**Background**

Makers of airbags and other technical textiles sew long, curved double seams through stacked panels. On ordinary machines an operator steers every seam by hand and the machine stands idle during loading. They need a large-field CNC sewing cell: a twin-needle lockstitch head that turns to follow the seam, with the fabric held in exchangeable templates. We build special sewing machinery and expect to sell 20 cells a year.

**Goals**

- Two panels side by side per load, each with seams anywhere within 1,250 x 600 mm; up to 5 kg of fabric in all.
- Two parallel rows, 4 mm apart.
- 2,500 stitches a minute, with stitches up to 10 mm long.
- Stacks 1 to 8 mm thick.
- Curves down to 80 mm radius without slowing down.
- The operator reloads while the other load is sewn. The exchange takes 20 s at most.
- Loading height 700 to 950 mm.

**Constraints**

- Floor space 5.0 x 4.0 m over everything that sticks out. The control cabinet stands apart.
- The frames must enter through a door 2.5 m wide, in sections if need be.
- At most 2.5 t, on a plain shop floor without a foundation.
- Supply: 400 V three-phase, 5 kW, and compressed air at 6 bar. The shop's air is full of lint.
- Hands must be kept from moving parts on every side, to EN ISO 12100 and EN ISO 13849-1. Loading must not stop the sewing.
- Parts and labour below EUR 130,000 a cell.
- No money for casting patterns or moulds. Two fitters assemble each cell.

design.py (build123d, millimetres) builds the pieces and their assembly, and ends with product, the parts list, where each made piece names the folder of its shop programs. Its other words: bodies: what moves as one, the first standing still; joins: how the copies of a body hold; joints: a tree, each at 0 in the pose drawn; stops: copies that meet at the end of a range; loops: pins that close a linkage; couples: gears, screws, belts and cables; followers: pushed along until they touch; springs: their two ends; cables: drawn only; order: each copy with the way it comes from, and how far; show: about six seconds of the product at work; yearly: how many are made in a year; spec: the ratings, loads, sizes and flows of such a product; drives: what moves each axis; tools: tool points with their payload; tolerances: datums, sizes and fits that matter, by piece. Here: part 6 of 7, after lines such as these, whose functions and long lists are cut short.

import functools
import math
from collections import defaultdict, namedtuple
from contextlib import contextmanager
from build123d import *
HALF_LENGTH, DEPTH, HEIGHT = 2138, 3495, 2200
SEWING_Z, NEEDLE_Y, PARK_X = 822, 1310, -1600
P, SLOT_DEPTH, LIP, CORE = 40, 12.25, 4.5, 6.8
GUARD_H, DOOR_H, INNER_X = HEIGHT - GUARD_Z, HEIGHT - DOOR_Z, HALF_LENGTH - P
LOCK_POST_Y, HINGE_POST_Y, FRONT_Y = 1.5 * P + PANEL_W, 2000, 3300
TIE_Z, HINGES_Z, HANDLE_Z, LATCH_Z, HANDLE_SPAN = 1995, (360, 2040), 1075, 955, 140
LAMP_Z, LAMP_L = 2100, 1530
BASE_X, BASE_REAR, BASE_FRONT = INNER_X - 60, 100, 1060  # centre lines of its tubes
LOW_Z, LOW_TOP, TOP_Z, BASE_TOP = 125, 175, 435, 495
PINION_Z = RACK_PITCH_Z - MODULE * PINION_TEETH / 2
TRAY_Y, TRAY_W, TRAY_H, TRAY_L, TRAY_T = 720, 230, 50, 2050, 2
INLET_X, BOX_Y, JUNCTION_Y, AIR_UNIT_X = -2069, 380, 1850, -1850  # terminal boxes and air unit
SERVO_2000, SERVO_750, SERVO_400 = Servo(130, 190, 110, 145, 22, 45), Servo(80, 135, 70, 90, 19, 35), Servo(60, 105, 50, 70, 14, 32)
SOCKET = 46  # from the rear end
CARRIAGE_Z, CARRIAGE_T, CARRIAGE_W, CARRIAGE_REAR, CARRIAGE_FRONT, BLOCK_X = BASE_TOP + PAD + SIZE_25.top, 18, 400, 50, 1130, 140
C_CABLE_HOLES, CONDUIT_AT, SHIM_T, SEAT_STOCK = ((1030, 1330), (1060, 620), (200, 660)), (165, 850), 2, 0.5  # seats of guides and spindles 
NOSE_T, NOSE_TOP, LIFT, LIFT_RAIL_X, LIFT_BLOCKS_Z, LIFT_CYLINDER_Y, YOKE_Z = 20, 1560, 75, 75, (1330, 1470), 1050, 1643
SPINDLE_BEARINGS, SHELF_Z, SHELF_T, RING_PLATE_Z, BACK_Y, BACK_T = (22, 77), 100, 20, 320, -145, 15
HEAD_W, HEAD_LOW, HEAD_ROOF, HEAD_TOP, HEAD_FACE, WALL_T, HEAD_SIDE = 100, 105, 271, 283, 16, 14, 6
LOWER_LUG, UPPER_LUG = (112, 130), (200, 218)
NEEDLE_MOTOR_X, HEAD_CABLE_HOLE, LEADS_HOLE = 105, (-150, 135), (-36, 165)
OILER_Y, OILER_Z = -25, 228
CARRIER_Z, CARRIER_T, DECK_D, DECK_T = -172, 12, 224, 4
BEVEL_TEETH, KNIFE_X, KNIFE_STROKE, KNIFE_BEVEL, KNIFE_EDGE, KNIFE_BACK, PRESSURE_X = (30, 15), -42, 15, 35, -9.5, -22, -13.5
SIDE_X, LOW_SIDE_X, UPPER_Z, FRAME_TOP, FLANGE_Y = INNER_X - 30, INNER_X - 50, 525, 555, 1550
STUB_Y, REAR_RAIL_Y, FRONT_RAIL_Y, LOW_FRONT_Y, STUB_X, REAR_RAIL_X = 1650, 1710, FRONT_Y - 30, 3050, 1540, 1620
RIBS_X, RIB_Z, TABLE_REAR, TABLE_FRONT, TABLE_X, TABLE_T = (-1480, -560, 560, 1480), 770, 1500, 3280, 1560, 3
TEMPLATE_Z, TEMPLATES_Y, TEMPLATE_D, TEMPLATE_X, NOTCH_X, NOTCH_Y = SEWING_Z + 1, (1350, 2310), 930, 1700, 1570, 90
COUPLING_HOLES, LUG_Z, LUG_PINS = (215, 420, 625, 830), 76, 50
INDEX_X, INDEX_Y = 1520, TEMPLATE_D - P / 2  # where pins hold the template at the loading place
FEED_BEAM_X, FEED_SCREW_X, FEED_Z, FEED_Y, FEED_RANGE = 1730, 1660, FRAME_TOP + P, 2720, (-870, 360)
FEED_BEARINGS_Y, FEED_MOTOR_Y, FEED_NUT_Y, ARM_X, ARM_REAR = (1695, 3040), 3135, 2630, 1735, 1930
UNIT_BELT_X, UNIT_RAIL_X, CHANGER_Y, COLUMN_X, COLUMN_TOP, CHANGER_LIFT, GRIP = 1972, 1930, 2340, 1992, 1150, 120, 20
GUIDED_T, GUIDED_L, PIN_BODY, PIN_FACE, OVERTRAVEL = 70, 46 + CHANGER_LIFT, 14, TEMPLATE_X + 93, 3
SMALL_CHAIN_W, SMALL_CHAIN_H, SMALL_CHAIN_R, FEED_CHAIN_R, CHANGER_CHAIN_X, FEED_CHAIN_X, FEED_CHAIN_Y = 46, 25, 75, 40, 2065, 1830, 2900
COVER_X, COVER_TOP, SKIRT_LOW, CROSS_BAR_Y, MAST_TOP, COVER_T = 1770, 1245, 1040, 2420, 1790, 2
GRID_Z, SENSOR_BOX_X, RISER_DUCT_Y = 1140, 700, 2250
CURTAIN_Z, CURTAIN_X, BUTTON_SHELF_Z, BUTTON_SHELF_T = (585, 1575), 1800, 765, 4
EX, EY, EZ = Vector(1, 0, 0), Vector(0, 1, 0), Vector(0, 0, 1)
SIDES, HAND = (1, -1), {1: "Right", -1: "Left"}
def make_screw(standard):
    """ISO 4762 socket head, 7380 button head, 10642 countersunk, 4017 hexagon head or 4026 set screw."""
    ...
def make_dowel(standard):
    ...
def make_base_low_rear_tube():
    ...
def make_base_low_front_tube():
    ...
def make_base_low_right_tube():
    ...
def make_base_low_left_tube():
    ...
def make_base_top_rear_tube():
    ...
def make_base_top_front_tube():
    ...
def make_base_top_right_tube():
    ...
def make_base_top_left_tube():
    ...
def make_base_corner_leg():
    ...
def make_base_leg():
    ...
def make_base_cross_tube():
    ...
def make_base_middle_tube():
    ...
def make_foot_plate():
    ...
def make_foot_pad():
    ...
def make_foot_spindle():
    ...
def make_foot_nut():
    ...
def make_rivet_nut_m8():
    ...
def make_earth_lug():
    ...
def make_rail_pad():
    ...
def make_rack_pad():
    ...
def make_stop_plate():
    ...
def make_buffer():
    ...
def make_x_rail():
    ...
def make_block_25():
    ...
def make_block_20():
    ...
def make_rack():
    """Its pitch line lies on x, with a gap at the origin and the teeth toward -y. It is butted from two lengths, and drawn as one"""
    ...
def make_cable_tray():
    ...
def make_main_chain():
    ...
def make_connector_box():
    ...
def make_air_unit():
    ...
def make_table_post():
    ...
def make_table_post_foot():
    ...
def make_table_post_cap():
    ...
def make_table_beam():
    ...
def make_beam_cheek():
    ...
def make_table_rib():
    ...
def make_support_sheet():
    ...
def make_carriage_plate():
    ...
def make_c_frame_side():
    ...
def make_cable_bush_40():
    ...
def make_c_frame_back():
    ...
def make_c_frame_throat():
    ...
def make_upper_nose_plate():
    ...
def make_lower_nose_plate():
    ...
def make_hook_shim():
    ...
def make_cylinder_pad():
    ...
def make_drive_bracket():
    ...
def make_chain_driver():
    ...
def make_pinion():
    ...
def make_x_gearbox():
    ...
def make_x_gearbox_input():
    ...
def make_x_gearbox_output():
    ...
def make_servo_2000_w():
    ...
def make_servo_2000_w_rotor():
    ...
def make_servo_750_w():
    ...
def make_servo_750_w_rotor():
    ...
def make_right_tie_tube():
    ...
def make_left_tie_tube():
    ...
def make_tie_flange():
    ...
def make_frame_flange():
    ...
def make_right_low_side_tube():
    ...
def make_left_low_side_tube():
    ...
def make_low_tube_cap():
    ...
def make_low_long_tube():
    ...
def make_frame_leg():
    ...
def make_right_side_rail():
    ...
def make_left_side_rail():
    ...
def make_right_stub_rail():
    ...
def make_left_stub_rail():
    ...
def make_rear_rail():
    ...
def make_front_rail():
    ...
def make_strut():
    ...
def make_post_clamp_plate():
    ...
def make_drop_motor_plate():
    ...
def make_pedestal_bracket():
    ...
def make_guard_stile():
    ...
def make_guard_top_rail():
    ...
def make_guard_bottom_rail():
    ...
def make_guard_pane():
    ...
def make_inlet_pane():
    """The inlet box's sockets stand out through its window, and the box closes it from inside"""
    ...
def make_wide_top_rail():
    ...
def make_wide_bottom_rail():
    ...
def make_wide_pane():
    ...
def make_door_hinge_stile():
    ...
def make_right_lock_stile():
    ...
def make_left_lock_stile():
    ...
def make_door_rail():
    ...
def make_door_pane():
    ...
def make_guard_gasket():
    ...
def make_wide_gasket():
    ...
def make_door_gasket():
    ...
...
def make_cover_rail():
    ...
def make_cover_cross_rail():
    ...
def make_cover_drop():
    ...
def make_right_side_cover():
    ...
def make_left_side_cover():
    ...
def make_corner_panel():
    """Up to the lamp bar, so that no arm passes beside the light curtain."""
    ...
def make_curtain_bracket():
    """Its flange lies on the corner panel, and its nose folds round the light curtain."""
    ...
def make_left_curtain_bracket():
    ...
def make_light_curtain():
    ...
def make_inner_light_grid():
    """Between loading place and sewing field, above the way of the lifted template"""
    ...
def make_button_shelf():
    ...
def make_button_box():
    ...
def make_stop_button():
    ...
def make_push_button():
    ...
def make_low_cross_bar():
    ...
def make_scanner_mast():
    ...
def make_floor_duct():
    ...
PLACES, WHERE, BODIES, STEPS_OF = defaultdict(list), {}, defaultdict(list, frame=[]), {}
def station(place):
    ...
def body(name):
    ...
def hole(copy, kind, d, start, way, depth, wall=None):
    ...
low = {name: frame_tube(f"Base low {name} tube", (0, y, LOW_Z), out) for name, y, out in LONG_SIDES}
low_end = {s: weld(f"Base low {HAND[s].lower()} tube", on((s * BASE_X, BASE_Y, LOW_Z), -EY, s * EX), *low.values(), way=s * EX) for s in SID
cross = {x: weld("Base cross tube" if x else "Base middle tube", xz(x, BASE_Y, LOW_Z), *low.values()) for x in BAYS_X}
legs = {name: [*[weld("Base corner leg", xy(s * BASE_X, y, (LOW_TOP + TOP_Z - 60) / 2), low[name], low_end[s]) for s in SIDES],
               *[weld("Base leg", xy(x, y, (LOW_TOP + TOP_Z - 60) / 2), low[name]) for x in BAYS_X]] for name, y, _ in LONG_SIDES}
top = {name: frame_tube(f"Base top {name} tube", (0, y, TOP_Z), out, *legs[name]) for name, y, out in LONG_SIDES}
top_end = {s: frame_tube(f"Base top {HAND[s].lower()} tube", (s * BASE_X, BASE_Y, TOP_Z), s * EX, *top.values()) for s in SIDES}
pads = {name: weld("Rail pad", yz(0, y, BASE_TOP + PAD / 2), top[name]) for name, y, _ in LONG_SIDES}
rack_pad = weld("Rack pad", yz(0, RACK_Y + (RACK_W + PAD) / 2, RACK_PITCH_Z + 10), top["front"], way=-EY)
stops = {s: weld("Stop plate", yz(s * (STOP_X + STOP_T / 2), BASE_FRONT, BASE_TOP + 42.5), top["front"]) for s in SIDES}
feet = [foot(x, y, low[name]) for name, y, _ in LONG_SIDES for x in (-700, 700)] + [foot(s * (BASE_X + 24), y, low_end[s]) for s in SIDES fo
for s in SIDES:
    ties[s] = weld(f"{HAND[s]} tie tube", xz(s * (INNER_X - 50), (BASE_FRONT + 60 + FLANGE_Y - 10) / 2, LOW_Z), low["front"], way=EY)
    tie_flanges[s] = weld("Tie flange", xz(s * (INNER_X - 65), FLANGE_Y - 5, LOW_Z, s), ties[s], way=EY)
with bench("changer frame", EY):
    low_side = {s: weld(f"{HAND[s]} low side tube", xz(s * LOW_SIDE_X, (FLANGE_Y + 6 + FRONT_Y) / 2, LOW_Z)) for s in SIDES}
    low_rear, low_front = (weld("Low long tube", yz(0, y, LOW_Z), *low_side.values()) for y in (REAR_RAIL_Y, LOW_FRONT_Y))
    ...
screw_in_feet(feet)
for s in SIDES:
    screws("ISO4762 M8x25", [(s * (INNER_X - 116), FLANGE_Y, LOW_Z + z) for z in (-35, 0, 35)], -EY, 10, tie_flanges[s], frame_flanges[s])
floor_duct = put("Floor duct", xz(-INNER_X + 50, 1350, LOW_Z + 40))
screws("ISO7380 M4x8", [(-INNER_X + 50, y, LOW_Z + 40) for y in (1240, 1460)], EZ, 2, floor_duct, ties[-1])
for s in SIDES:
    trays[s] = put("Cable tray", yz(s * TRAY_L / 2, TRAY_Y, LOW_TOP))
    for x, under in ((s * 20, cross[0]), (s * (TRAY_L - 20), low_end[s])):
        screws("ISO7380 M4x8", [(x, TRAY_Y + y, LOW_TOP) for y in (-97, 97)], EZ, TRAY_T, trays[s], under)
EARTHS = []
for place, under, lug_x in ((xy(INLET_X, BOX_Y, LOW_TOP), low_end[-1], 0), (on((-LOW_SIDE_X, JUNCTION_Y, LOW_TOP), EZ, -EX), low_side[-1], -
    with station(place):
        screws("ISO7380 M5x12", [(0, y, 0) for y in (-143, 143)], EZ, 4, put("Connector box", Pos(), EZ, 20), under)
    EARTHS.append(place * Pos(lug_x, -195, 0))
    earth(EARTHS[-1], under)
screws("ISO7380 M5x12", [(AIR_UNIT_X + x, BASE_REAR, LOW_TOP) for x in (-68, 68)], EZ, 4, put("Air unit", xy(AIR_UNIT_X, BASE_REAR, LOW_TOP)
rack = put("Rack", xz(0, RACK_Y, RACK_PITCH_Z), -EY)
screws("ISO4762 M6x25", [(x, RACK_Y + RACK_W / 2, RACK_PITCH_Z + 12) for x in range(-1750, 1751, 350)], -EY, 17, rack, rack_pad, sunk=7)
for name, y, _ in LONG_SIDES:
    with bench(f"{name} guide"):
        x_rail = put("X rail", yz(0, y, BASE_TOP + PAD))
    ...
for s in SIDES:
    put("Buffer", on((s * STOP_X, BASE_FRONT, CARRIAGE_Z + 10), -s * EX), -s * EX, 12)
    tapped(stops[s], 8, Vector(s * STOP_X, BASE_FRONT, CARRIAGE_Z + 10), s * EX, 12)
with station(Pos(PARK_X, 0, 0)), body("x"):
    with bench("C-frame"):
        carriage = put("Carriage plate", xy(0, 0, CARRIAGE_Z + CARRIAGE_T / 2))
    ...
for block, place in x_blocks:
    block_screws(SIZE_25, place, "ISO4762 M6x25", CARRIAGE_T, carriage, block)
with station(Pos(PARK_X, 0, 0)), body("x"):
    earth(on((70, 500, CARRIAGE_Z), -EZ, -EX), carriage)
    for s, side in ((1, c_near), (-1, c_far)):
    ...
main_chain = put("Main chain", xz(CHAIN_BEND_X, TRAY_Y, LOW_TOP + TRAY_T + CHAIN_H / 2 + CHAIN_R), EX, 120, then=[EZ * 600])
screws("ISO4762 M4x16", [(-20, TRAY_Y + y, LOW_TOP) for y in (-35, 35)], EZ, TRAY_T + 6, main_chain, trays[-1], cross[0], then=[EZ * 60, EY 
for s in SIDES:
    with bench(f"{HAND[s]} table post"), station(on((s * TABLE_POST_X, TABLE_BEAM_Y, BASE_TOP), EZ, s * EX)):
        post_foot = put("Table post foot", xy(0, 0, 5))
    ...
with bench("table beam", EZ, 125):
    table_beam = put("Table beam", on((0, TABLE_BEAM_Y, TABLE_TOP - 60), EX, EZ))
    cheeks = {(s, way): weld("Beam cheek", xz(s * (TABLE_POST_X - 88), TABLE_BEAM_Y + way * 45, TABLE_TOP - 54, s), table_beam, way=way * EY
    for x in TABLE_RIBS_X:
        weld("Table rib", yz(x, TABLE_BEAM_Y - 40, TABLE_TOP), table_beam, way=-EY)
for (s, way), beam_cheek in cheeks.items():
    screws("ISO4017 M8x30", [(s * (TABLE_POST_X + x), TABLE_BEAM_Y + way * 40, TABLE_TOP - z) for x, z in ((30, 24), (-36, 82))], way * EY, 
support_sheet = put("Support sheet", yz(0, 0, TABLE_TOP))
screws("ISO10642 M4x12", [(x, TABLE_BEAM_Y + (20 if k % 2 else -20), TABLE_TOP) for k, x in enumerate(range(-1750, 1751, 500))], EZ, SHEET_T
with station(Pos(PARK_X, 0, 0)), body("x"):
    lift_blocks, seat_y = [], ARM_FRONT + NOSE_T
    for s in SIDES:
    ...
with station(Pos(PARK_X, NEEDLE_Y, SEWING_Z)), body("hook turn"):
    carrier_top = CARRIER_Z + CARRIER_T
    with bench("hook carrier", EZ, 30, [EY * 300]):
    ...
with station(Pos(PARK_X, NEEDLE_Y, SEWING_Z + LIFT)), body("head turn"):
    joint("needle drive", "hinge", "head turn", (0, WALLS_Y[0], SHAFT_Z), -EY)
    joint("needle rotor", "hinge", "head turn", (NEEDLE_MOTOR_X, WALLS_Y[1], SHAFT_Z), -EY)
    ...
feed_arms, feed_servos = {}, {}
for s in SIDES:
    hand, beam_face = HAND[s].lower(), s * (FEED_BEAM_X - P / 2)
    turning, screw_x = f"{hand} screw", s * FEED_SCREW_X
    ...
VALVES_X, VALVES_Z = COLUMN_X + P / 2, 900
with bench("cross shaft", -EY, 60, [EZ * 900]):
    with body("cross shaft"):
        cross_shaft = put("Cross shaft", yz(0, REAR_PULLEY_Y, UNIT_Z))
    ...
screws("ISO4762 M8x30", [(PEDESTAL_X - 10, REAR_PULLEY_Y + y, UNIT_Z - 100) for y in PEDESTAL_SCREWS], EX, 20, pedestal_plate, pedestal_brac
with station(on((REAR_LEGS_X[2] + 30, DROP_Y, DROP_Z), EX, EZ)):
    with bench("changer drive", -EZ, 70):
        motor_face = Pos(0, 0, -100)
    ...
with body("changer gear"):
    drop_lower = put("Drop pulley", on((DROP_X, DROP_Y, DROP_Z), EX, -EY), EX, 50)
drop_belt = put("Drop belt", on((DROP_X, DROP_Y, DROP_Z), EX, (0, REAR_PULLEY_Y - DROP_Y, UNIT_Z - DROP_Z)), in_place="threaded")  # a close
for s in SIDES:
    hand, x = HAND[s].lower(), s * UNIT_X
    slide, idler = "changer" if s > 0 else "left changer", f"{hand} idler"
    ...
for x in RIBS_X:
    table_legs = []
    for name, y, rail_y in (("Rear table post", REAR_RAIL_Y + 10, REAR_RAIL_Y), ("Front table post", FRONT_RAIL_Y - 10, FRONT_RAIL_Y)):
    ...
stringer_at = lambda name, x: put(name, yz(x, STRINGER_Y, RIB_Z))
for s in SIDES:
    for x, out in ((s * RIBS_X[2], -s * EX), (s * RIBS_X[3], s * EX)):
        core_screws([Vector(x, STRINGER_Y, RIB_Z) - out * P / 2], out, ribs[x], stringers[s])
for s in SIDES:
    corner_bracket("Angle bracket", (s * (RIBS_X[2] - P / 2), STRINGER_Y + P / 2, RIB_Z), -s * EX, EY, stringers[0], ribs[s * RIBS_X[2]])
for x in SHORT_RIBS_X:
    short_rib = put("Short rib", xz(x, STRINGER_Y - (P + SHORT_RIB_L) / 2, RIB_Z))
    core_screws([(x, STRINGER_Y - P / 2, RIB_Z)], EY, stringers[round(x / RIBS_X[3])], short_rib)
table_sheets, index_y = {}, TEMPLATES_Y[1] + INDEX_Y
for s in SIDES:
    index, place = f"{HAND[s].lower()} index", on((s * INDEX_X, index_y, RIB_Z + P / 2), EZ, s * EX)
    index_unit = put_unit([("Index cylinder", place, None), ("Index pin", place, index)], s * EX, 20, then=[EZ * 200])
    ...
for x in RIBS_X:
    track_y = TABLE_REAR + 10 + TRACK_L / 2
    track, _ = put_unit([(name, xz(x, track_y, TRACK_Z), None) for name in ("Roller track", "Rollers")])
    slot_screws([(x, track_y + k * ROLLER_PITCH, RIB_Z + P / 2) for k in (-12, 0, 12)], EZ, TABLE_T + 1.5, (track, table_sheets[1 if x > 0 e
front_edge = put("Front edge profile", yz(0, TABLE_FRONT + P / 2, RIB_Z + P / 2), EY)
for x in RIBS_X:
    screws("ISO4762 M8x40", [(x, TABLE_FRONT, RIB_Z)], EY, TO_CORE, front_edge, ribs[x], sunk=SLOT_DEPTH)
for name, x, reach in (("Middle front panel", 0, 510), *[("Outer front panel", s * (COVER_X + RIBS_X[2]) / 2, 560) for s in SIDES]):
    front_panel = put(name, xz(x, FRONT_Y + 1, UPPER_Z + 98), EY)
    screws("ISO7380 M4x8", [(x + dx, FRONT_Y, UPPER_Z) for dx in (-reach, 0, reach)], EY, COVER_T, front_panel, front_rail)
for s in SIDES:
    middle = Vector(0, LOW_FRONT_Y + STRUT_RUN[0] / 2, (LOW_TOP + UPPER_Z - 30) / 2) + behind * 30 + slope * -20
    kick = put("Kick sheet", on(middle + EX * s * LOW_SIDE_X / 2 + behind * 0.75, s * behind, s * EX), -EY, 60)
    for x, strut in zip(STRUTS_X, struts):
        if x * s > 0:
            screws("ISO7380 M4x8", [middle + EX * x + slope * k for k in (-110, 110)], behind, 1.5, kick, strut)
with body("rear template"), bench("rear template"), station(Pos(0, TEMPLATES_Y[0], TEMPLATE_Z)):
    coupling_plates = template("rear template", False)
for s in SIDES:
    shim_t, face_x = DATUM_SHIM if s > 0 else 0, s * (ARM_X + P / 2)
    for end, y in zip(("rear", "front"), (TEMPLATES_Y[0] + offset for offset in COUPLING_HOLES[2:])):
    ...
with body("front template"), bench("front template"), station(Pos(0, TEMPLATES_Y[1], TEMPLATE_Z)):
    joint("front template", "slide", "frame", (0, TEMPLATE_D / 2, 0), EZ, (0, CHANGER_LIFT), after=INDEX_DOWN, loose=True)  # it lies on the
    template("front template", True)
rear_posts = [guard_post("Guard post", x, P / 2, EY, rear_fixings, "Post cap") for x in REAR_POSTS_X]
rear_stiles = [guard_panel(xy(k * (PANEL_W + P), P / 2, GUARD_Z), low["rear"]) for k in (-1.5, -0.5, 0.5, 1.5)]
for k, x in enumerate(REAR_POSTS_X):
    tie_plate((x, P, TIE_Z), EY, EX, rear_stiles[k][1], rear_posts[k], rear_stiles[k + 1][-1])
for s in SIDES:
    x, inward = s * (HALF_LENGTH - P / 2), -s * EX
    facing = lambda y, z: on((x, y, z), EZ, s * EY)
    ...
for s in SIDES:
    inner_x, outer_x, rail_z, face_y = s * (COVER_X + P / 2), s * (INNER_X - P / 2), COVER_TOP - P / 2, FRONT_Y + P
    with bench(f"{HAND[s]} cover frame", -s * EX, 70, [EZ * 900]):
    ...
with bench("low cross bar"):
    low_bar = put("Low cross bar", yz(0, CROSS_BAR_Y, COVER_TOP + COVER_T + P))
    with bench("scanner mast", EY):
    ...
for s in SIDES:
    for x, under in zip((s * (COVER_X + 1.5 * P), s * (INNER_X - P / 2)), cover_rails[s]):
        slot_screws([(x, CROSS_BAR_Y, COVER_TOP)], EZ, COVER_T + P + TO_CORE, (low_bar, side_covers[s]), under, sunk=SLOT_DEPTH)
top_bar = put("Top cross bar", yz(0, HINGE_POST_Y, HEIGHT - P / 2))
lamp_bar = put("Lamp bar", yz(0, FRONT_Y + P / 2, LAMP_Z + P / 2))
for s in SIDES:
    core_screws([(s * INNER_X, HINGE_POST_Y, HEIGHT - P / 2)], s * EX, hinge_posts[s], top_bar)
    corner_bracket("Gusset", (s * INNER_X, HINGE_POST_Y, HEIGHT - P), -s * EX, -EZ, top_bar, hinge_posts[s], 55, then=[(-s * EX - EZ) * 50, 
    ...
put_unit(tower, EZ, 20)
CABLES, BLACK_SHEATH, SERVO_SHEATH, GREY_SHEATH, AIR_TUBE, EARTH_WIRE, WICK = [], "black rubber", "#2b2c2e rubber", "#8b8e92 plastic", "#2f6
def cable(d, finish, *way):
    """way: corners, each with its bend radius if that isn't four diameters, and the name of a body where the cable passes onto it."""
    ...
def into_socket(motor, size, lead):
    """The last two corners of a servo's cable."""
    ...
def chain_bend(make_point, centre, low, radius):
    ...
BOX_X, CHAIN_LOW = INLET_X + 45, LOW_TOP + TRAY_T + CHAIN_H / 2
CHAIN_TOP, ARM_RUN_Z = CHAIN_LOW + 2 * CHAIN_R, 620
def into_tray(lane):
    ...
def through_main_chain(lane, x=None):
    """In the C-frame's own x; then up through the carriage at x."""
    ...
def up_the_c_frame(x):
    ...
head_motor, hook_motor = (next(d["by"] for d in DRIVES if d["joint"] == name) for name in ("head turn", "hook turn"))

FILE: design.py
with station(Pos(PARK_X, 0, 0)), body("x"):
    cable(12, SERVO_SHEATH, *through_main_chain(54), (60, TRAY_Y + 54, CHAIN_TOP), (-100, TRAY_Y + 54, PINION_Z), *into_socket(x_servo, SERVO_2000, 45))
    cable(9, SERVO_SHEATH, *through_main_chain(36, 30), (30, 1060, ARM_RUN_Z), (164, 1060, ARM_RUN_Z), (164, 1190, ARM_RUN_Z), (164, 1190, 370), *into_socket(hook_motor, SERVO_750, 56))
    conduit = [(*CONDUIT_AT, 660, 90), (CONDUIT_AT[0], 1420, 660, 90)]
    cable(28, BLACK_SHEATH, (*CONDUIT_AT, CARRIAGE_Z), *conduit, (CONDUIT_AT[0], 1420, 300))
    cable(12, BLACK_SHEATH, *through_main_chain(18), (80, TRAY_Y + 18, CHAIN_TOP), (80, CONDUIT_AT[1], CHAIN_TOP), (*CONDUIT_AT, CHAIN_TOP), *conduit, (CONDUIT_AT[0], 1420, 85, 80), (0, NEEDLE_Y, 85, 70), (0, NEEDLE_Y, 165))
    cable(9, SERVO_SHEATH, *through_main_chain(0, 5), *up_the_c_frame(5), (164, 1030, 1330), (164, 1030, 1580, 90), "head lift", (*into_socket(head_motor, SERVO_750, 176)[0], 90), into_socket(head_motor, SERVO_750, 0)[1])
    cable(12, BLACK_SHEATH, *through_main_chain(-18, -20), *up_the_c_frame(-20), (-150, 1030, 1330), (-150, 1030, 1810, 130), "head lift", (0, NEEDLE_Y, 1810, 130), (0, NEEDLE_Y, 1665))
    cable(4, EARTH_WIRE, *through_main_chain(-66), (70, TRAY_Y - 66, CHAIN_TOP), (70, 560, CARRIAGE_Z - 2.5), (70, 518, CARRIAGE_Z - 2.5))
    for d, finish, lane, x, y in ((6, GREY_SHEATH, -36, 38, 194), (8, AIR_TUBE, -54, 58, 206)):
        cable(d, finish, *through_main_chain(lane, x)[:-1], (x, TRAY_Y + lane, 660), (x, y, 660), (125, y, 660), (125, y, 700))
    for k, (d, finish) in enumerate(((6, AIR_TUBE), (6, AIR_TUBE), (4, GREY_SHEATH))):  # to the lift cylinder and its sensors
        y, z, port = (216, 208, 188)[k], 1385 + 10 * k, 1462 + 45 * k
        cable(d, finish, (145, y, 768), (145, y, 820), (106, y, 900), (106, y, 1060 + 5 * k), (106, 540 - 5 * k, z), (106, 1070 - 15 * k, z), (106, 1070 - 15 * k, port), (33, 1070 - 15 * k, port))
    for s in SIDES:  # door switches, and the signal tower on the left
        x = s * 1960 - PARK_X
        start = [*into_tray(102), (x, TRAY_Y + 102, LOW_TOP + 11), (x, TRAY_Y + 102, 260)] if s > 0 else [(BOX_X - PARK_X, 495, 262), (x, 495, 262)]
        cable(5, GREY_SHEATH, "frame", *start, (x, 1135, start[-1][2]), (x, 1135, 860), *[(s * (INNER_X - 7) - PARK_X, LOCK_POST_Y, z) for z in (860, LATCH_Z - 44)])
cable(5, GREY_SHEATH, (BOX_X, 503, 292), (-1968, 503, 292), (-1968, 1128, 292), (-1968, 1128, 845), (-2075, LOCK_POST_Y + 20, 845), (-2075, LOCK_POST_Y + 20, HEIGHT + 45), (-HALF_LENGTH + 30, LOCK_POST_Y + 5, HEIGHT + 45))
for d, finish, z in ((8, AIR_TUBE, 215), (8, AIR_TUBE, 245), (5, GREY_SHEATH, 275)):  # to the air unit and back, and to its exhaust valve
    cable(d, finish, (-2045, BOX_Y - 130, z), (-2045, 205, z), (-1945, 205, z), (-1945, BASE_REAR, z), (AIR_UNIT_X - 60, BASE_REAR, z))
for place in EARTHS:
    with station(place):
        cable(4, EARTH_WIRE, (0, 18, 2.5), (0, 26, 2.5), (0, 47, 20), (0, 65, 20))

# From the slip rings' rotors through the spindles
ROTOR_END = RING_PLATE_Z + 55
with station(Pos(PARK_X, NEEDLE_Y, SEWING_Z + LIFT)), body("head turn"):
    down = lambda x, y, r: [(x, 4.5, HEAD_TOP + ROTOR_END), (x, 4.5, HEAD_ROOF + 5, r), (x, y, HEAD_ROOF + 5, r)]
    cable(7, SERVO_SHEATH, *down(3.5, -112, 21), (3.5, -128, 246), (24, -150, 228), (24, *HEAD_CABLE_HOLE), (NEEDLE_MOTOR_X, *HEAD_CABLE_HOLE, 22), *[(*p, 21) for p in into_socket(needle_servo, SERVO_750, 23)])
    cable(5, GREY_SHEATH, *down(-3.5, -105, 20), (-15, -148, 248), (-43.4, -148, 248))
    for k, y in enumerate((-4, -48)):
        cable(3, GREY_SHEATH, (-43.4, -140 - 16 * k, 222), (-30, -140 - 16 * k, 222), (-34 - 4 * k, -140 - 16 * k, 165), (-34 - 4 * k, y, 165), (-HEAD_W / 2 - 1, y, 165))
    for dy, z in ((0.8, sum(UPPER_LUG) / 2), (-0.8, sum(LOWER_LUG) / 2)):  # wicks, along the lugs of the foot guide and the rocking frame
        cable(1.5, WICK, (HEAD_W / 2, OILER_Y + dy, OILER_Z), (44, OILER_Y + dy, OILER_Z), (44, OILER_Y + dy, z), (44, -10, z), (28, -10, z), "rocker", (-6, -10, z))
with station(Pos(PARK_X, NEEDLE_Y, SEWING_Z)), body("hook turn"):
    cable(7, SERVO_SHEATH, (4, 0, CARRIER_Z - ROTOR_END), (4, 0, -140, 21), (114, 0, -140), (114, 0, -30, 21), *[(*p, 21) for p in into_socket(hook_servo, SERVO_400, 28)])
    cable(5, GREY_SHEATH, (-4, 0, CARRIER_Z - ROTOR_END), (-4, 0, -134), (-66, 0, -134), (-66, 0, carrier_top + 6.6))
    for y, colour in ((-12, "black"), (-6, "red"), (8, "black")):  # 24 V to the trimmer, and a return from each of its coils
        cable(1.6, f"{colour} plastic", (-40, y, carrier_top + 6.6), (-40, y, -100), (-120, y, -50), (-120, y, trimmer_z + 14), (KNIFE_X - 67, y, trimmer_z + 14))

# Two trunks go under the floor duct to the changer frame's terminal box, and its cables fan out from there
PLUGS_X, RUN_Y, OVER_KICK = -LOW_SIDE_X + 60, REAR_RAIL_Y + 57, UPPER_Z - 38
for k in (0, 1):
    z = 20 * k
    cable(14, BLACK_SHEATH, (-2050, BOX_Y + 130, 272 + z), (-2050, 660, 272 + z), (-1945, 900, 272 + z), (-1945, 1040, 186 + z), (-1945, 1118, 186 + z), (-1960, 1190, 128 + z), (-1958, 1560, 128 + z),
          (-1935, 1650, 212 + z), (-1925, JUNCTION_Y - 80, 235 + z), (PLUGS_X, JUNCTION_Y - 80, 235 + z))


def from_junction(s, k, x):
    """To where it rises at x, on its side of the machine; those for the right run along the low rear tube."""
    if s < 0:
        y = JUNCTION_Y + 48 + 12 * k
        return [(PLUGS_X, y, 245), (-x, y, 245)]
    y, z = JUNCTION_Y + (-23, -14, -6, 2, 9, 15, 22)[k], LOW_TOP - 10 - 12 * k
    return [(PLUGS_X, y, 245), (-1890, y, 245), (-1890, y, z), (-1830, RUN_Y, z), (x, RUN_Y, z)]


cable(9, SERVO_SHEATH, *from_junction(1, 0, 181), (181, RUN_Y, 260), (181, 1510, 260), *into_socket(changer_servo, SERVO_750, 53))

for s in SIDES:
    hand, at = HAND[s].lower(), lambda x, y, z, *radius: (s * x, y, z, *radius)
    way, socket_y = from_junction(s, 1, FEED_BEAM_X), FEED_MOTOR_Y + SERVO_750.length - SOCKET
    cable(9, SERVO_SHEATH, *way, at(FEED_BEAM_X, way[-1][1], FRAME_TOP - 8), at(FEED_BEAM_X, 3100, FRAME_TOP - 8), at(1590, socket_y, FRAME_TOP - 8), at(1590, socket_y, 690), *into_socket(feed_servos[s], SERVO_750, 43))
    way, low, clamp_y = from_junction(s, 2, 1780), FRAME_TOP + 1.5 + SMALL_CHAIN_H / 2, [TEMPLATES_Y[0] + offset for offset in COUPLING_HOLES[2:]]
    cable(6, AIR_TUBE, *way, at(1780, way[-1][1], 605), at(FEED_CHAIN_X, 2050, 605), at(FEED_CHAIN_X, 2200, low), *chain_bend(lambda y, z: at(FEED_CHAIN_X, y, z), FEED_CHAIN_Y, low, FEED_CHAIN_R),
          "feed", at(FEED_CHAIN_X, 2585, low + 2 * FEED_CHAIN_R), at(FEED_CHAIN_X, 2585, arm_z), at(FEED_CHAIN_X, clamp_y[1], arm_z), at(ARM_X + P / 2 + 52, clamp_y[1], arm_z))
    cable(6, AIR_TUBE, "feed", at(1790, clamp_y[1] - 22, arm_z), at(1790, clamp_y[0] + 22, arm_z))
    way, low = from_junction(s, 3, 1940), FRAME_TOP + SMALL_CHAIN_H / 2
    hole(f"Cable duct-{1 if s > 0 else 2}", "clearance", 12, Vector(s * (CHANGER_CHAIN_X - 26), way[-1][1], FRAME_TOP + 25), s * EX, 4)
    cable(8, AIR_TUBE, *way, at(1940, way[-1][1], FRAME_TOP + 25), at(CHANGER_CHAIN_X, way[-1][1], FRAME_TOP + 25), at(CHANGER_CHAIN_X, 2220, FRAME_TOP + 25), at(CHANGER_CHAIN_X, 2290, low),
          *chain_bend(lambda y, z: at(CHANGER_CHAIN_X, y, z), CHANGER_Y + 520, low, SMALL_CHAIN_R), "changer" if s > 0 else "left changer",
          at(CHANGER_CHAIN_X, 2225, low + 2 * SMALL_CHAIN_R), at(CHANGER_CHAIN_X, 2225, 820), at(CHANGER_CHAIN_X + 10, CHANGER_Y - 65, VALVES_Z), at(VALVES_X + 20, CHANGER_Y - 65, VALVES_Z))
    slide, pin_z, port_x = "changer" if s > 0 else "left changer", TEMPLATE_Z + LUG_Z + CHANGER_LIFT, COLUMN_X - P - GUIDED_T / 2
    for dx, d, finish, z in ((-12, 6, AIR_TUBE, 1028), (0, 4, GREY_SHEATH, 1100), (12, 6, AIR_TUBE, 1178)):  # to the guided cylinder and its sensors
        cable(d, finish, slide, *[at(VALVES_X + dx, CHANGER_Y - 65, up) for up in (VALVES_Z + 34, z - 50)], at(VALVES_X + dx, 2225, z), at(port_x, 2225, z), at(port_x, CHANGER_Y - 74, z))
    for dx, d, finish in ((-12, 6, AIR_TUBE), (0, 4, GREY_SHEATH), (12, 6, AIR_TUBE)):  # in a loop to the pin cylinder and its sensors
        cable(d, finish, slide, *[at(VALVES_X + dx, y, VALVES_Z + dx) for y in (CHANGER_Y - 85, 2190)], at(1835 + dx, 2190, 1130, 70), f"{hand} lift", *[at(1835 + dx, CHANGER_Y + dx, z, 50) for z in (1130, pin_z + PIN_BODY)])
    way = from_junction(s, 6 if s > 0 else 4, INDEX_X)
    cable(6, AIR_TUBE, *way, at(INDEX_X, 2900, way[-1][2]), at(INDEX_X, 2900, 680), at(INDEX_X, index_y, 680), at(INDEX_X, index_y, RIB_Z - 45))
    way = [*from_junction(1, 4, 1992), at(1992, 2960, LOW_TOP - 58)] if s > 0 else [at(2015, JUNCTION_Y + 130, 260), at(2015, 2960, 260)]
    cable(5, GREY_SHEATH, *way, (way[-1][0], 2960, OVER_KICK), at(CURTAIN_X - 18, FRONT_RAIL_Y, OVER_KICK), at(CURTAIN_X - 18, FRONT_Y + 20, 400), at(CURTAIN_X - 18, DEPTH - 27, 400), at(CURTAIN_X - 18, DEPTH - 27, CURTAIN_Z[0] + 5))
cable(5, GREY_SHEATH, *from_junction(1, 5, 1992), (1992, 2975, LOW_TOP - 70), (1992, 2975, OVER_KICK), (1850, FRONT_RAIL_Y, OVER_KICK), (1850, FRONT_Y + 5, 400), (1850, FRONT_Y + 60, 400), (1850, FRONT_Y + 60, 765), (1850, 3555, 765), (shelf_x - 100, 3555, 765))
cable(7, GREY_SHEATH, (-2028, JUNCTION_Y + 130, 230), (-2028, 2940, 230), (-2028, 2940, OVER_KICK), (-2028, FRONT_RAIL_Y, OVER_KICK), (-2028, FRONT_Y, 380), (-2028, FRONT_Y + 50, 340), (-2118, FRONT_Y + 50, 340), (-2118, FRONT_Y + 50, LAMP_Z - 24), (-1700, FRONT_Y + 50, LAMP_Z - 24),
      (-1600, FRONT_Y + P / 2, LAMP_Z - 24), (-LAMP_L - 4, FRONT_Y + P / 2, LAMP_Z - 24))
cable(7, GREY_SHEATH, *[(x, FRONT_Y + P / 2, LAMP_Z - 24) for x in (-4, 4)])
riser_to = lambda y, z: [(-2015, y, LOW_TOP + 130), (-2015, y, 480), (-2028, y, 630), (-2090, y, 780), (-2090, y, z)]
strip_y, strip_z = HINGE_POST_Y + 37, HEIGHT - P / 2
cable(5, GREY_SHEATH, *riser_to(1972, HEIGHT + 8), (-2000, 1972, HEIGHT + 8), (-1990, strip_y, HEIGHT + 8), (-1950, strip_y, strip_z), (-1900, strip_y, strip_z))
cable(5, GREY_SHEATH, *[(x, strip_y, strip_z) for x in (-400, 400)])
cable(5, BLACK_SHEATH, *riser_to(1960, COVER_TOP + 20), (-2040, CROSS_BAR_Y - 24, COVER_TOP + 20), (-25, CROSS_BAR_Y - 24, COVER_TOP + 20), (-25, CROSS_BAR_Y - 24, 1420), (-25, CROSS_BAR_Y + P, 1560), (-25, CROSS_BAR_Y + P, 1700),
      (-25, 2600, 1700, 80), (0, 2700, 1480, 120), (0, 2985, 1500, 120), (0, 2905, 1652))
grid_y, bar_y, over_cover = HINGE_POST_Y - P / 2 - 14, CROSS_BAR_Y - 26, COVER_TOP + 36
into_grid = lambda s: [(s * (COVER_X + P / 2), grid_y, z) for z in (over_cover, GRID_Z + 95)]
cable(5, GREY_SHEATH, *riser_to(1948, over_cover + 16), (-2030, bar_y, over_cover + 16), (SENSOR_BOX_X - 25, bar_y, over_cover + 16))
for s in SIDES:
    cable(5, GREY_SHEATH, (SENSOR_BOX_X + s * 25, bar_y, over_cover), (s * (COVER_X + P / 2), bar_y, over_cover), *into_grid(s))


def copies(name, piece):
    return [place * piece for place in PLACES[name]]


if __name__ == "__main__":
    assembly = Compound(children=[
        *copies("Base low rear tube", make_base_low_rear_tube()),  # Base low rear tube
        *copies("Base low front tube", make_base_low_front_tube()),  # Base low front tube
        *copies("Base low right tube", make_base_low_right_tube()),  # Base low right tube
        *copies("Base low left tube", make_base_low_left_tube()),  # Base low left tube
        *copies("Base cross tube", make_base_cross_tube()),  # Base cross tube
        *copies("Base middle tube", make_base_middle_tube()),  # Base middle tube
        *copies("Base corner leg", make_base_corner_leg()),  # Base corner leg
        *copies("Base leg", make_base_leg()),  # Base leg
        *copies("Base top rear tube", make_base_top_rear_tube()),  # Base top rear tube
        *copies("Base top front tube", make_base_top_front_tube()),  # Base top front tube
        *copies("Base top right tube", make_base_top_right_tube()),  # Base top right tube
        *copies("Base top left tube", make_base_top_left_tube()),  # Base top left tube
        *copies("Rail pad", make_rail_pad()),  # Rail pad
        *copies("Rack pad", make_rack_pad()),  # Rack pad
        *copies("Stop plate", make_stop_plate()),  # Stop plate
        *copies("Foot plate", make_foot_plate()),  # Foot plate
        *copies("Right tie tube", make_right_tie_tube()),  # Right tie tube
        *copies("Tie flange", make_tie_flange()),  # Tie flange
        *copies("Left tie tube", make_left_tie_tube()),  # Left tie tube
        *copies("Right low side tube", make_right_low_side_tube()),  # Right low side tube
        *copies("Left low side tube", make_left_low_side_tube()),  # Left low side tube
        *copies("Low long tube", make_low_long_tube()),  # Low long tube
        *copies("Frame flange", make_frame_flange()),  # Frame flange
        *copies("Low tube cap", make_low_tube_cap()),  # Low tube cap
        *copies("Frame leg", make_frame_leg()),  # Frame leg
        *copies("Strut", make_strut()),  # Strut
        *copies("Rear rail", make_rear_rail()),  # Rear rail
        *copies("Front rail", make_front_rail()),  # Front rail
        *copies("Right side rail", make_right_side_rail()),  # Right side rail
        *copies("Left side rail", make_left_side_rail()),  # Left side rail
        *copies("Right stub rail", make_right_stub_rail()),  # Right stub rail
        *copies("Left stub rail", make_left_stub_rail()),  # Left stub rail
        *copies("Post clamp plate", make_post_clamp_plate()),  # Post clamp plate
        *copies("Drop motor plate", make_drop_motor_plate()),  # Drop motor plate
        *copies("Pedestal bracket", make_pedestal_bracket()),  # Pedestal bracket
        *copies("Foot pad", make_foot_pad()),  # Foot pad
        *copies("Foot spindle", make_foot_spindle()),  # Foot spindle
        *copies("Foot nut", make_foot_nut()),  # Foot nut
        *copies("ISO4762 M8x25", make_screw("ISO4762 M8x25")),  # ISO4762 M8x25
        *copies("Floor duct", make_floor_duct()),  # Floor duct
        *copies("ISO7380 M4x8", make_screw("ISO7380 M4x8")),  # ISO7380 M4x8
        *copies("Cable tray", make_cable_tray()),  # Cable tray
        *copies("Connector box", make_connector_box()),  # Connector box
        *copies("ISO7380 M5x12", make_screw("ISO7380 M5x12")),  # ISO7380 M5x12
        *copies("Earth lug", make_earth_lug()),  # Earth lug
        *copies("Air unit", make_air_unit()),  # Air unit
        *copies("Rack", make_rack()),  # Rack
        *copies("ISO4762 M6x25", make_screw("ISO4762 M6x25")),  # ISO4762 M6x25
        *copies("X rail", make_x_rail()),  # X rail
        *copies("Block 25", make_block_25()),  # Block 25
        *copies("ISO4762 M6x20", make_screw("ISO4762 M6x20")),  # ISO4762 M6x20
        *copies("Buffer", make_buffer()),  # Buffer
        *copies("Carriage plate", make_carriage_plate()),  # Carriage plate
        *copies("C-frame side", make_c_frame_side()),  # C-frame side
        *copies("C-frame back", make_c_frame_back()),  # C-frame back
        *copies("C-frame throat", make_c_frame_throat()),  # C-frame throat
        *copies("Upper nose plate", make_upper_nose_plate()),  # Upper nose plate
        *copies("Lower nose plate", make_lower_nose_plate()),  # Lower nose plate
        *copies("Cylinder pad", make_cylinder_pad()),  # Cylinder pad
        *copies("Cable bush 40", make_cable_bush_40()),  # Cable bush 40
        *copies("Drive bracket", make_drive_bracket()),  # Drive bracket
        *copies("X gearbox", make_x_gearbox()),  # X gearbox
        *copies("X gearbox input", make_x_gearbox_input()),  # X gearbox input
        *copies("X gearbox output", make_x_gearbox_output()),  # X gearbox output
        *copies("Pinion", make_pinion()),  # Pinion
        *copies("ISO4026 M6x6", make_screw("ISO4026 M6x6")),  # ISO4026 M6x6
        *copies("Servo 2000 W", make_servo_2000_w()),  # Servo 2000 W
        *copies("Servo 2000 W rotor", make_servo_2000_w_rotor()),  # Servo 2000 W rotor
        *copies("ISO4762 M5x16", make_screw("ISO4762 M5x16")),  # ISO4762 M5x16
        *copies("ISO4762 M8x30", make_screw("ISO4762 M8x30")),  # ISO4762 M8x30
        *copies("Chain driver", make_chain_driver()),  # Chain driver
        *copies("Main chain", make_main_chain()),  # Main chain
        *copies("ISO4762 M4x16", make_screw("ISO4762 M4x16")),  # ISO4762 M4x16
        *copies("Table post foot", make_table_post_foot()),  # Table post foot
        *copies("Table post", make_table_post()),  # Table post
        *copies("Table post cap", make_table_post_cap()),  # Table post cap
        *copies("Rivet nut M8", make_rivet_nut_m8()),  # Rivet nut M8
        *copies("ISO4017 M8x30", make_screw("ISO4017 M8x30")),  # ISO4017 M8x30
        *copies("Table beam", make_table_beam()),  # Table beam
        *copies("Beam cheek", make_beam_cheek()),  # Beam cheek
        *copies("Table rib", make_table_rib()),  # Table rib
        *copies("Support sheet", make_support_sheet()),  # Support sheet
        *copies("ISO10642 M4x12", make_screw("ISO10642 M4x12")),  # ISO10642 M4x12
        *copies("Lift rail", make_lift_rail()),  # Lift rail
        *copies("Block 20", make_block_20()),  # Block 20
        *copies("Lift cylinder", make_lift_cylinder()),  # Lift cylinder
        *copies("Lift piston", make_lift_piston()),  # Lift piston
        *copies("Valve block", make_valve_block()),  # Valve block
        *copies("Hook shim", make_hook_shim()),  # Hook shim
        *copies("Hook back plate", make_hook_back_plate()),  # Hook back plate
        *copies("Spindle shelf", make_spindle_shelf()),  # Spindle shelf
        *copies("Slip ring plate", make_slip_ring_plate()),  # Slip ring plate
        *copies("ISO2338 6x30", make_dowel("ISO2338 6x30")),  # ISO2338 6x30
        *copies("Turn gearbox", make_turn_gearbox()),  # Turn gearbox
        *copies("Turn gearbox input", make_turn_gearbox_input()),  # Turn gearbox input
        *copies("Turn gearbox output", make_turn_gearbox_output()),  # Turn gearbox output
        *copies("Servo 750 W", make_servo_750_w()),  # Servo 750 W
        *copies("Servo 750 W rotor", make_servo_750_w_rotor()),  # Servo 750 W rotor
        *copies("Spindle housing", make_spindle_housing()),  # Spindle housing
        *copies("Bearing 6008 outer ring", make_bearing_6008_outer_ring()),  # Bearing 6008 outer ring
        *copies("Bearing 6008 inner ring", make_bearing_6008_inner_ring()),  # Bearing 6008 inner ring
        *copies("Spindle", make_spindle()),  # Spindle
        *copies("Lock nut", make_lock_nut()),  # Lock nut
        *copies("ISO4762 M6x45", make_screw("ISO4762 M6x45")),  # ISO4762 M6x45
        *copies("Slip ring", make_slip_ring()),  # Slip ring
        *copies("Slip ring rotor", make_slip_ring_rotor()),  # Slip ring rotor
        *copies("ISO4762 M5x25", make_screw("ISO4762 M5x25")),  # ISO4762 M5x25
        *copies("ISO4026 M5x5", make_screw("ISO4026 M5x5")),  # ISO4026 M5x5
        *copies("Lift slide", make_lift_slide()),  # Lift slide
        *copies("ISO4762 M5x20", make_screw("ISO4762 M5x20")),  # ISO4762 M5x20
        *copies("Shelf brace", make_shelf_brace()),  # Shelf brace
        *copies("Lift yoke", make_lift_yoke()),  # Lift yoke
        *copies("ISO4762 M6x35", make_screw("ISO4762 M6x35")),  # ISO4762 M6x35
        *copies("ISO4762 M10x30", make_screw("ISO4762 M10x30")),  # ISO4762 M10x30
        *copies("Hook saddle", make_hook_saddle()),  # Hook saddle
        *copies("Trimmer shelf", make_trimmer_shelf()),  # Trimmer shelf
        *copies("Trimmer solenoid", make_trimmer_solenoid()),  # Trimmer solenoid
        *copies("Trimmer plunger", make_trimmer_plunger()),  # Trimmer plunger
        *copies("ISO4762 M3x12", make_screw("ISO4762 M3x12")),  # ISO4762 M3x12
        *copies("Pressure screw", make_pressure_screw()),  # Pressure screw
        *copies("Pressure ball", make_pressure_ball()),  # Pressure ball
        *copies("Bearing 688 outer ring", make_bearing_688_outer_ring()),  # Bearing 688 outer ring
        *copies("Bearing 688 inner ring", make_bearing_688_inner_ring()),  # Bearing 688 inner ring
        *copies("Hook", make_hook()),  # Hook
        *copies("Bobbin case", make_bobbin_case()),  # Bobbin case
        *copies("Bobbin", make_bobbin()),  # Bobbin
        *copies("Bevel pinion", make_bevel_pinion()),  # Bevel pinion
        *copies("ISO4026 M3x4", make_screw("ISO4026 M3x4")),  # ISO4026 M3x4
        *copies("Moving knife", make_moving_knife()),  # Moving knife
        *copies("ISO7380 M3x6", make_screw("ISO7380 M3x6")),  # ISO7380 M3x6
        *copies("Hook drive shaft", make_hook_drive_shaft()),  # Hook drive shaft
        *copies("Bevel wheel", make_bevel_wheel()),  # Bevel wheel
        *copies("ISO4026 M4x6", make_screw("ISO4026 M4x6")),  # ISO4026 M4x6
        *copies("Gear case", make_gear_case()),  # Gear case
        *copies("ISO7380 M3x10", make_screw("ISO7380 M3x10")),  # ISO7380 M3x10
        *copies("Hook motor wall", make_hook_motor_wall()),  # Hook motor wall
        *copies("Bearing 6000 outer ring", make_bearing_6000_outer_ring()),  # Bearing 6000 outer ring
        *copies("Bearing 6000 inner ring", make_bearing_6000_inner_ring()),  # Bearing 6000 inner ring
        *copies("Oiler", make_oiler()),  # Oiler
        *copies("Hook wall", make_hook_wall()),  # Hook wall
        *copies("Servo 400 W", make_servo_400_w()),  # Servo 400 W
        *copies("Servo 400 W rotor", make_servo_400_w_rotor()),  # Servo 400 W rotor
        *copies("Pulley 28 bore 10", make_pulley_28_bore_10()),  # Pulley 28 bore 10
        *copies("Pulley 28 bore 14", make_pulley_28_bore_14()),  # Pulley 28 bore 14
        *copies("Hook belt", make_hook_belt()),  # Hook belt
        *copies("Carrier plate", make_carrier_plate()),  # Carrier plate
        *copies("ISO2338 6x20", make_dowel("ISO2338 6x20")),  # ISO2338 6x20
        *copies("Board spacer", make_board_spacer()),  # Board spacer
        *copies("Solenoid board", make_solenoid_board()),  # Solenoid board
        *copies("Needle plate", make_needle_plate()),  # Needle plate
        *copies("Counter knife", make_counter_knife()),  # Counter knife

        *copies("ISO10642 M3x6", make_screw("ISO10642 M3x6")),  # ISO10642 M3x6
        *copies("Deck", make_deck()),  # Deck
        *copies("Bobbin cover", make_bobbin_cover()),  # Bobbin cover
        *copies("Head front wall", make_head_front_wall()),  # Head front wall
        *copies("Link post", make_link_post()),  # Link post
        *copies("Bearing 6002 outer ring", make_bearing_6002_outer_ring()),  # Bearing 6002 outer ring
        *copies("Bearing 6002 inner ring", make_bearing_6002_inner_ring()),  # Bearing 6002 inner ring
        *copies("Bush", make_bush()),  # Bush
        *copies("Cable bush 12", make_cable_bush_12()),  # Cable bush 12
        *copies("Main shaft", make_main_shaft()),  # Main shaft
        *copies("Key", make_key()),  # Key
        *copies("Foot cam", make_foot_cam()),  # Foot cam
        *copies("Bearing 6806 outer ring", make_bearing_6806_outer_ring()),  # Bearing 6806 outer ring
        *copies("Bearing 6806 inner ring", make_bearing_6806_inner_ring()),  # Bearing 6806 inner ring
        *copies("Crank", make_crank()),  # Crank
        *copies("Crank pin", make_crank_pin()),  # Crank pin
        *copies("Feed eccentric", make_feed_eccentric()),  # Feed eccentric
        *copies("Eccentric sleeve", make_eccentric_sleeve()),  # Eccentric sleeve
        *copies("Take-up lever", make_take_up_lever()),  # Take-up lever
        *copies("Bearing 6800 outer ring", make_bearing_6800_outer_ring()),  # Bearing 6800 outer ring
        *copies("Bearing 6800 inner ring", make_bearing_6800_inner_ring()),  # Bearing 6800 inner ring
        *copies("Take-up link", make_take_up_link()),  # Take-up link
        *copies("Link pin", make_link_pin()),  # Link pin
        *copies("Needle rod", make_needle_rod()),  # Needle rod
        *copies("Bearing 608 outer ring", make_bearing_608_outer_ring()),  # Bearing 608 outer ring
        *copies("Bearing 608 inner ring", make_bearing_608_inner_ring()),  # Bearing 608 inner ring
        *copies("Rocking frame", make_rocking_frame()),  # Rocking frame
        *copies("Rock shaft", make_rock_shaft()),  # Rock shaft
        *copies("Shaft collar", make_shaft_collar()),  # Shaft collar
        *copies("Bar clamp", make_bar_clamp()),  # Bar clamp
        *copies("Needle bar", make_needle_bar()),  # Needle bar
        *copies("Needle holder", make_needle_holder()),  # Needle holder
        *copies("Needle", make_needle()),  # Needle
        *copies("Thread guide", make_thread_guide()),  # Thread guide
        *copies("Foot buffer", make_foot_buffer()),  # Foot buffer
        *copies("Spring dog", make_spring_dog()),  # Spring dog
        *copies("Foot spring", make_foot_spring()),  # Foot spring
        *copies("Foot bar", make_foot_bar()),  # Foot bar
        *copies("Feeding foot", make_feeding_foot()),  # Feeding foot
        *copies("Feeding finger", make_feeding_finger()),  # Feeding finger
        *copies("Tappet", make_tappet()),  # Tappet
        *copies("Rock lever", make_rock_lever()),  # Rock lever
        *copies("Feed rod", make_feed_rod()),  # Feed rod
        *copies("Bearing 6807 outer ring", make_bearing_6807_outer_ring()),  # Bearing 6807 outer ring
        *copies("Bearing 6807 inner ring", make_bearing_6807_inner_ring()),  # Bearing 6807 inner ring
        *copies("Head rear wall", make_head_rear_wall()),  # Head rear wall
        *copies("Head foot side", make_head_foot_side()),  # Head foot side
        *copies("Cable bush 22", make_cable_bush_22()),  # Cable bush 22
        *copies("Foot guide", make_foot_guide()),  # Foot guide
        *copies("ISO7380 M4x12", make_screw("ISO7380 M4x12")),  # ISO7380 M4x12
        *copies("Holding foot", make_holding_foot()),  # Holding foot
        *copies("Holding finger", make_holding_finger()),  # Holding finger
        *copies("Head thread side", make_head_thread_side()),  # Head thread side
        *copies("Tensioner", make_tensioner()),  # Tensioner
        *copies("Head top plate", make_head_top_plate()),  # Head top plate
        *copies("Pulley 28 bore 15", make_pulley_28_bore_15()),  # Pulley 28 bore 15
        *copies("Pulley 28 bore 19", make_pulley_28_bore_19()),  # Pulley 28 bore 19
        *copies("Needle belt", make_needle_belt()),  # Needle belt
        *copies("Needle belt cover", make_needle_belt_cover()),  # Needle belt cover
        *copies("Head floor", make_head_floor()),  # Head floor
        *copies("Head face plate", make_head_face_plate()),  # Head face plate
        *copies("Spool bracket", make_spool_bracket()),  # Spool bracket
        *copies("Spool pin", make_spool_pin()),  # Spool pin
        *copies("ISO7380 M6x16", make_screw("ISO7380 M6x16")),  # ISO7380 M6x16
        *copies("Thread cone", make_thread_cone()),  # Thread cone
        *copies("Cone screw", make_cone_screw()),  # Cone screw
        *copies("Right feed beam", make_right_feed_beam()),  # Right feed beam
        *copies("Ball screw", make_ball_screw()),  # Ball screw
        *copies("Ball nut", make_ball_nut()),  # Ball nut
        *copies("Nut bracket", make_nut_bracket()),  # Nut bracket
        *copies("Screw support", make_screw_support()),  # Screw support
        *copies("Floating bearing", make_floating_bearing()),  # Floating bearing
        *copies("Floating bearing ring", make_floating_bearing_ring()),  # Floating bearing ring
        *copies("Fixed bearing", make_fixed_bearing()),  # Fixed bearing
        *copies("Fixed bearing ring", make_fixed_bearing_ring()),  # Fixed bearing ring
        *copies("Screw lock nut", make_screw_lock_nut()),  # Screw lock nut
        *copies("Feed coupling", make_feed_coupling()),  # Feed coupling
        *copies("Feed motor plate", make_feed_motor_plate()),  # Feed motor plate
        *copies("ISO4762 M8x40", make_screw("ISO4762 M8x40")),  # ISO4762 M8x40
        *copies("Feed rail", make_feed_rail()),  # Feed rail
        *copies("Hammer nut M5", make_hammer_nut_m5()),  # Hammer nut M5
        *copies("End stop", make_end_stop()),  # End stop
        *copies("Hammer nut M6", make_hammer_nut_m6()),  # Hammer nut M6
        *copies("ISO10642 M6x20", make_screw("ISO10642 M6x20")),  # ISO10642 M6x20
        *copies("ISO4762 M8x90", make_screw("ISO4762 M8x90")),  # ISO4762 M8x90
        *copies("Chain tray", make_chain_tray()),  # Chain tray
        *copies("Feed chain", make_feed_chain()),  # Feed chain
        *copies("Feed plate", make_feed_plate()),  # Feed plate
        *copies("Feed riser", make_feed_riser()),  # Feed riser
        *copies("ISO10642 M6x25", make_screw("ISO10642 M6x25")),  # ISO10642 M6x25
        *copies("Feed arm", make_feed_arm()),  # Feed arm
        *copies("Left feed beam", make_left_feed_beam()),  # Left feed beam
        *copies("Cross shaft", make_cross_shaft()),  # Cross shaft
        *copies("Drop pulley", make_drop_pulley()),  # Drop pulley
        *copies("Pedestal", make_pedestal()),  # Pedestal
        *copies("Pedestal ring", make_pedestal_ring()),  # Pedestal ring
        *copies("Pedestal plate", make_pedestal_plate()),  # Pedestal plate
        *copies("Changer gearbox", make_changer_gearbox()),  # Changer gearbox
        *copies("Changer gearbox input", make_changer_gearbox_input()),  # Changer gearbox input
        *copies("Changer gearbox output", make_changer_gearbox_output()),  # Changer gearbox output
        *copies("Drop belt", make_drop_belt()),  # Drop belt
        *copies("Unit beam", make_unit_beam()),  # Unit beam
        *copies("Changer rail", make_changer_rail()),  # Changer rail
        *copies("Drive stub", make_drive_stub()),  # Drive stub
        *copies("Pulley AT10", make_pulley_at10()),  # Pulley AT10
        *copies("Unit post", make_unit_post()),  # Unit post
        *copies("Unit foot", make_unit_foot()),  # Unit foot
        *copies("ISO10642 M8x30", make_screw("ISO10642 M8x30")),  # ISO10642 M8x30
        *copies("Closed cheek B", make_closed_cheek_b()),  # Closed cheek B
        *copies("Bearing 6004 outer ring", make_bearing_6004_outer_ring()),  # Bearing 6004 outer ring
        *copies("Bearing 6004 inner ring", make_bearing_6004_inner_ring()),  # Bearing 6004 inner ring
        *copies("Open cheek A", make_open_cheek_a()),  # Open cheek A
        *copies("Pulley hood", make_pulley_hood()),  # Pulley hood
        *copies("Idler shaft", make_idler_shaft()),  # Idler shaft
        *copies("Idler pulley", make_idler_pulley()),  # Idler pulley
        *copies("Closed cheek A", make_closed_cheek_a()),  # Closed cheek A
        *copies("Changer belt", make_changer_belt()),  # Changer belt
        *copies("Damper block", make_damper_block()),  # Damper block
        *copies("Damper", make_damper()),  # Damper
        *copies("Shaft coupling", make_shaft_coupling()),  # Shaft coupling
        *copies("Belt clamp", make_belt_clamp()),  # Belt clamp
        *copies("Belt tensioner", make_belt_tensioner()),  # Belt tensioner
        *copies("ISO4762 M6x80", make_screw("ISO4762 M6x80")),  # ISO4762 M6x80
        *copies("Column", make_column()),  # Column
        *copies("Column cap", make_column_cap()),  # Column cap
        *copies("Changer plate", make_changer_plate()),  # Changer plate
        *copies("Guided cylinder", make_guided_cylinder()),  # Guided cylinder
        *copies("Guided yoke", make_guided_yoke()),  # Guided yoke
        *copies("Gripper arm", make_gripper_arm()),  # Gripper arm
        *copies("Pin cylinder", make_pin_cylinder()),  # Pin cylinder
        *copies("Pin yoke", make_pin_yoke()),  # Pin yoke
        *copies("Locating pin", make_locating_pin()),  # Locating pin
        *copies("ISO4762 M6x16", make_screw("ISO4762 M6x16")),  # ISO4762 M6x16
        *copies("Pin guide", make_pin_guide()),  # Pin guide
        *copies("Pin bush", make_pin_bush()),  # Pin bush
        *copies("ISO10642 M4x16", make_screw("ISO10642 M4x16")),  # ISO10642 M4x16
        *copies("Changer valves", make_changer_valves()),  # Changer valves
        *copies("Chain post", make_chain_post()),  # Chain post
        *copies("Changer chain", make_changer_chain()),  # Changer chain
        *copies("Cable duct", make_cable_duct()),  # Cable duct
        *copies("Riser duct", make_riser_duct()),  # Riser duct
        *copies("Open cheek B", make_open_cheek_b()),  # Open cheek B
        *copies("Rear table post", make_rear_table_post()),  # Rear table post
        *copies("Front table post", make_front_table_post()),  # Front table post
        *copies("Table profile", make_table_profile()),  # Table profile
        *copies("Outer stringer", make_outer_stringer()),  # Outer stringer
        *copies("Middle stringer", make_middle_stringer()),  # Middle stringer
        *copies("Angle bracket", make_angle_bracket()),  # Angle bracket
        *copies("ISO7380 M6x12", make_screw("ISO7380 M6x12")),  # ISO7380 M6x12
        *copies("Short rib", make_short_rib()),  # Short rib
        *copies("Index cylinder", make_index_cylinder()),  # Index cylinder
        *copies("Index pin", make_index_pin()),  # Index pin
        *copies("Table sheet", make_table_sheet()),  # Table sheet
        *copies("Roller track", make_roller_track()),  # Roller track
        *copies("Rollers", make_rollers()),  # Rollers
        *copies("Front edge profile", make_front_edge_profile()),  # Front edge profile
        *copies("Middle front panel", make_middle_front_panel()),  # Middle front panel
        *copies("Outer front panel", make_outer_front_panel()),  # Outer front panel
        *copies("Kick sheet", make_kick_sheet()),  # Kick sheet
        *copies("Template rear bar", make_template_rear_bar()),  # Template rear bar
        *copies("Template middle bar", make_template_middle_bar()),  # Template middle bar
        *copies("Template notch bar", make_template_notch_bar()),  # Template notch bar
        *copies("Template corner plate", make_template_corner_plate()),  # Template corner plate
        *copies("ISO7380 M8x12", make_screw("ISO7380 M8x12")),  # ISO7380 M8x12
        *copies("Template step bar", make_template_step_bar()),  # Template step bar
        *copies("Template side bar", make_template_side_bar()),  # Template side bar
        *copies("Template front bar", make_template_front_bar()),  # Template front bar
        *copies("Coupling plate", make_coupling_plate()),  # Coupling plate
        *copies("Template floor", make_template_floor()),  # Template floor
        *copies("Lid front bar", make_lid_front_bar()),  # Lid front bar
        *copies("Lid side bar", make_lid_side_bar()),  # Lid side bar
        *copies("Lid outer bar", make_lid_outer_bar()),  # Lid outer bar
        *copies("Right lid", make_right_lid()),  # Right lid
        *copies("Hammer nut M4", make_hammer_nut_m4()),  # Hammer nut M4
        *copies("Handle", make_handle()),  # Handle
        *copies("Lid hinge leaf", make_lid_hinge_leaf()),  # Lid hinge leaf
        *copies("Lid hinge pin leaf", make_lid_hinge_pin_leaf()),  # Lid hinge pin leaf
        *copies("Gas spring tube", make_gas_spring_tube()),  # Gas spring tube
        *copies("Gas spring rod", make_gas_spring_rod()),  # Gas spring rod
        *copies("Gas spring bracket", make_gas_spring_bracket()),  # Gas spring bracket
        *copies("Left lid", make_left_lid()),  # Left lid
        *copies("Datum shim", make_datum_shim()),  # Datum shim
        *copies("Pin clamp", make_pin_clamp()),  # Pin clamp
        *copies("Clamp pin", make_clamp_pin()),  # Clamp pin
        *copies("Guard post", make_guard_post()),  # Guard post
        *copies("ISO4762 M8x50", make_screw("ISO4762 M8x50")),  # ISO4762 M8x50
        *copies("Post cap", make_post_cap()),  # Post cap
        *copies("Guard stile", make_guard_stile()),  # Guard stile
        *copies("Guard bottom rail", make_guard_bottom_rail()),  # Guard bottom rail
        *copies("Guard gasket", make_guard_gasket()),  # Guard gasket
        *copies("Guard pane", make_guard_pane()),  # Guard pane
        *copies("Guard top rail", make_guard_top_rail()),  # Guard top rail
        *copies("Long tie plate", make_long_tie_plate()),  # Long tie plate
        *copies("Corner post", make_corner_post()),  # Corner post
        *copies("Corner cap", make_corner_cap()),  # Corner cap
        *copies("Hinge post", make_hinge_post()),  # Hinge post
        *copies("Lamp post", make_lamp_post()),  # Lamp post
        *copies("Wide bottom rail", make_wide_bottom_rail()),  # Wide bottom rail
        *copies("Wide gasket", make_wide_gasket()),  # Wide gasket
        *copies("Wide pane", make_wide_pane()),  # Wide pane
        *copies("Wide top rail", make_wide_top_rail()),  # Wide top rail
        *copies("Tie plate", make_tie_plate()),  # Tie plate
        *copies("Door rail", make_door_rail()),  # Door rail
        *copies("Door gasket", make_door_gasket()),  # Door gasket
        *copies("Door pane", make_door_pane()),  # Door pane
        *copies("Right lock stile", make_right_lock_stile()),  # Right lock stile
        *copies("Door hinge stile", make_door_hinge_stile()),  # Door hinge stile
        *copies("ISO7380 M6x40", make_screw("ISO7380 M6x40")),  # ISO7380 M6x40
        *copies("Latch plate", make_latch_plate()),  # Latch plate
        *copies("Door actuator", make_door_actuator()),  # Door actuator
        *copies("Door hinge leaf", make_door_hinge_leaf()),  # Door hinge leaf
        *copies("Door hinge pin leaf", make_door_hinge_pin_leaf()),  # Door hinge pin leaf
        *copies("ISO10642 M6x16", make_screw("ISO10642 M6x16")),  # ISO10642 M6x16
        *copies("ISO10642 M6x35", make_screw("ISO10642 M6x35")),  # ISO10642 M6x35
        *copies("Door switch", make_door_switch()),  # Door switch
        *copies("Tower post", make_tower_post()),  # Tower post
        *copies("Inlet pane", make_inlet_pane()),  # Inlet pane
        *copies("Left lock stile", make_left_lock_stile()),  # Left lock stile
        *copies("Cover cross rail", make_cover_cross_rail()),  # Cover cross rail
        *copies("Cover drop", make_cover_drop()),  # Cover drop
        *copies("Cover rail", make_cover_rail()),  # Cover rail
        *copies("Cover upright", make_cover_upright()),  # Cover upright
        *copies("Right side cover", make_right_side_cover()),  # Right side cover
        *copies("Inner light grid", make_inner_light_grid()),  # Inner light grid
        *copies("Corner panel", make_corner_panel()),  # Corner panel
        *copies("Curtain bracket", make_curtain_bracket()),  # Curtain bracket
        *copies("Light curtain", make_light_curtain()),  # Light curtain
        *copies("Button shelf", make_button_shelf()),  # Button shelf
        *copies("Button box", make_button_box()),  # Button box
        *copies("Stop button", make_stop_button()),  # Stop button
        *copies("Push button", make_push_button()),  # Push button
        *copies("Left side cover", make_left_side_cover()),  # Left side cover
        *copies("Left curtain bracket", make_left_curtain_bracket()),  # Left curtain bracket
        *copies("Low cross bar", make_low_cross_bar()),  # Low cross bar
        *copies("Scanner mast", make_scanner_mast()),  # Scanner mast
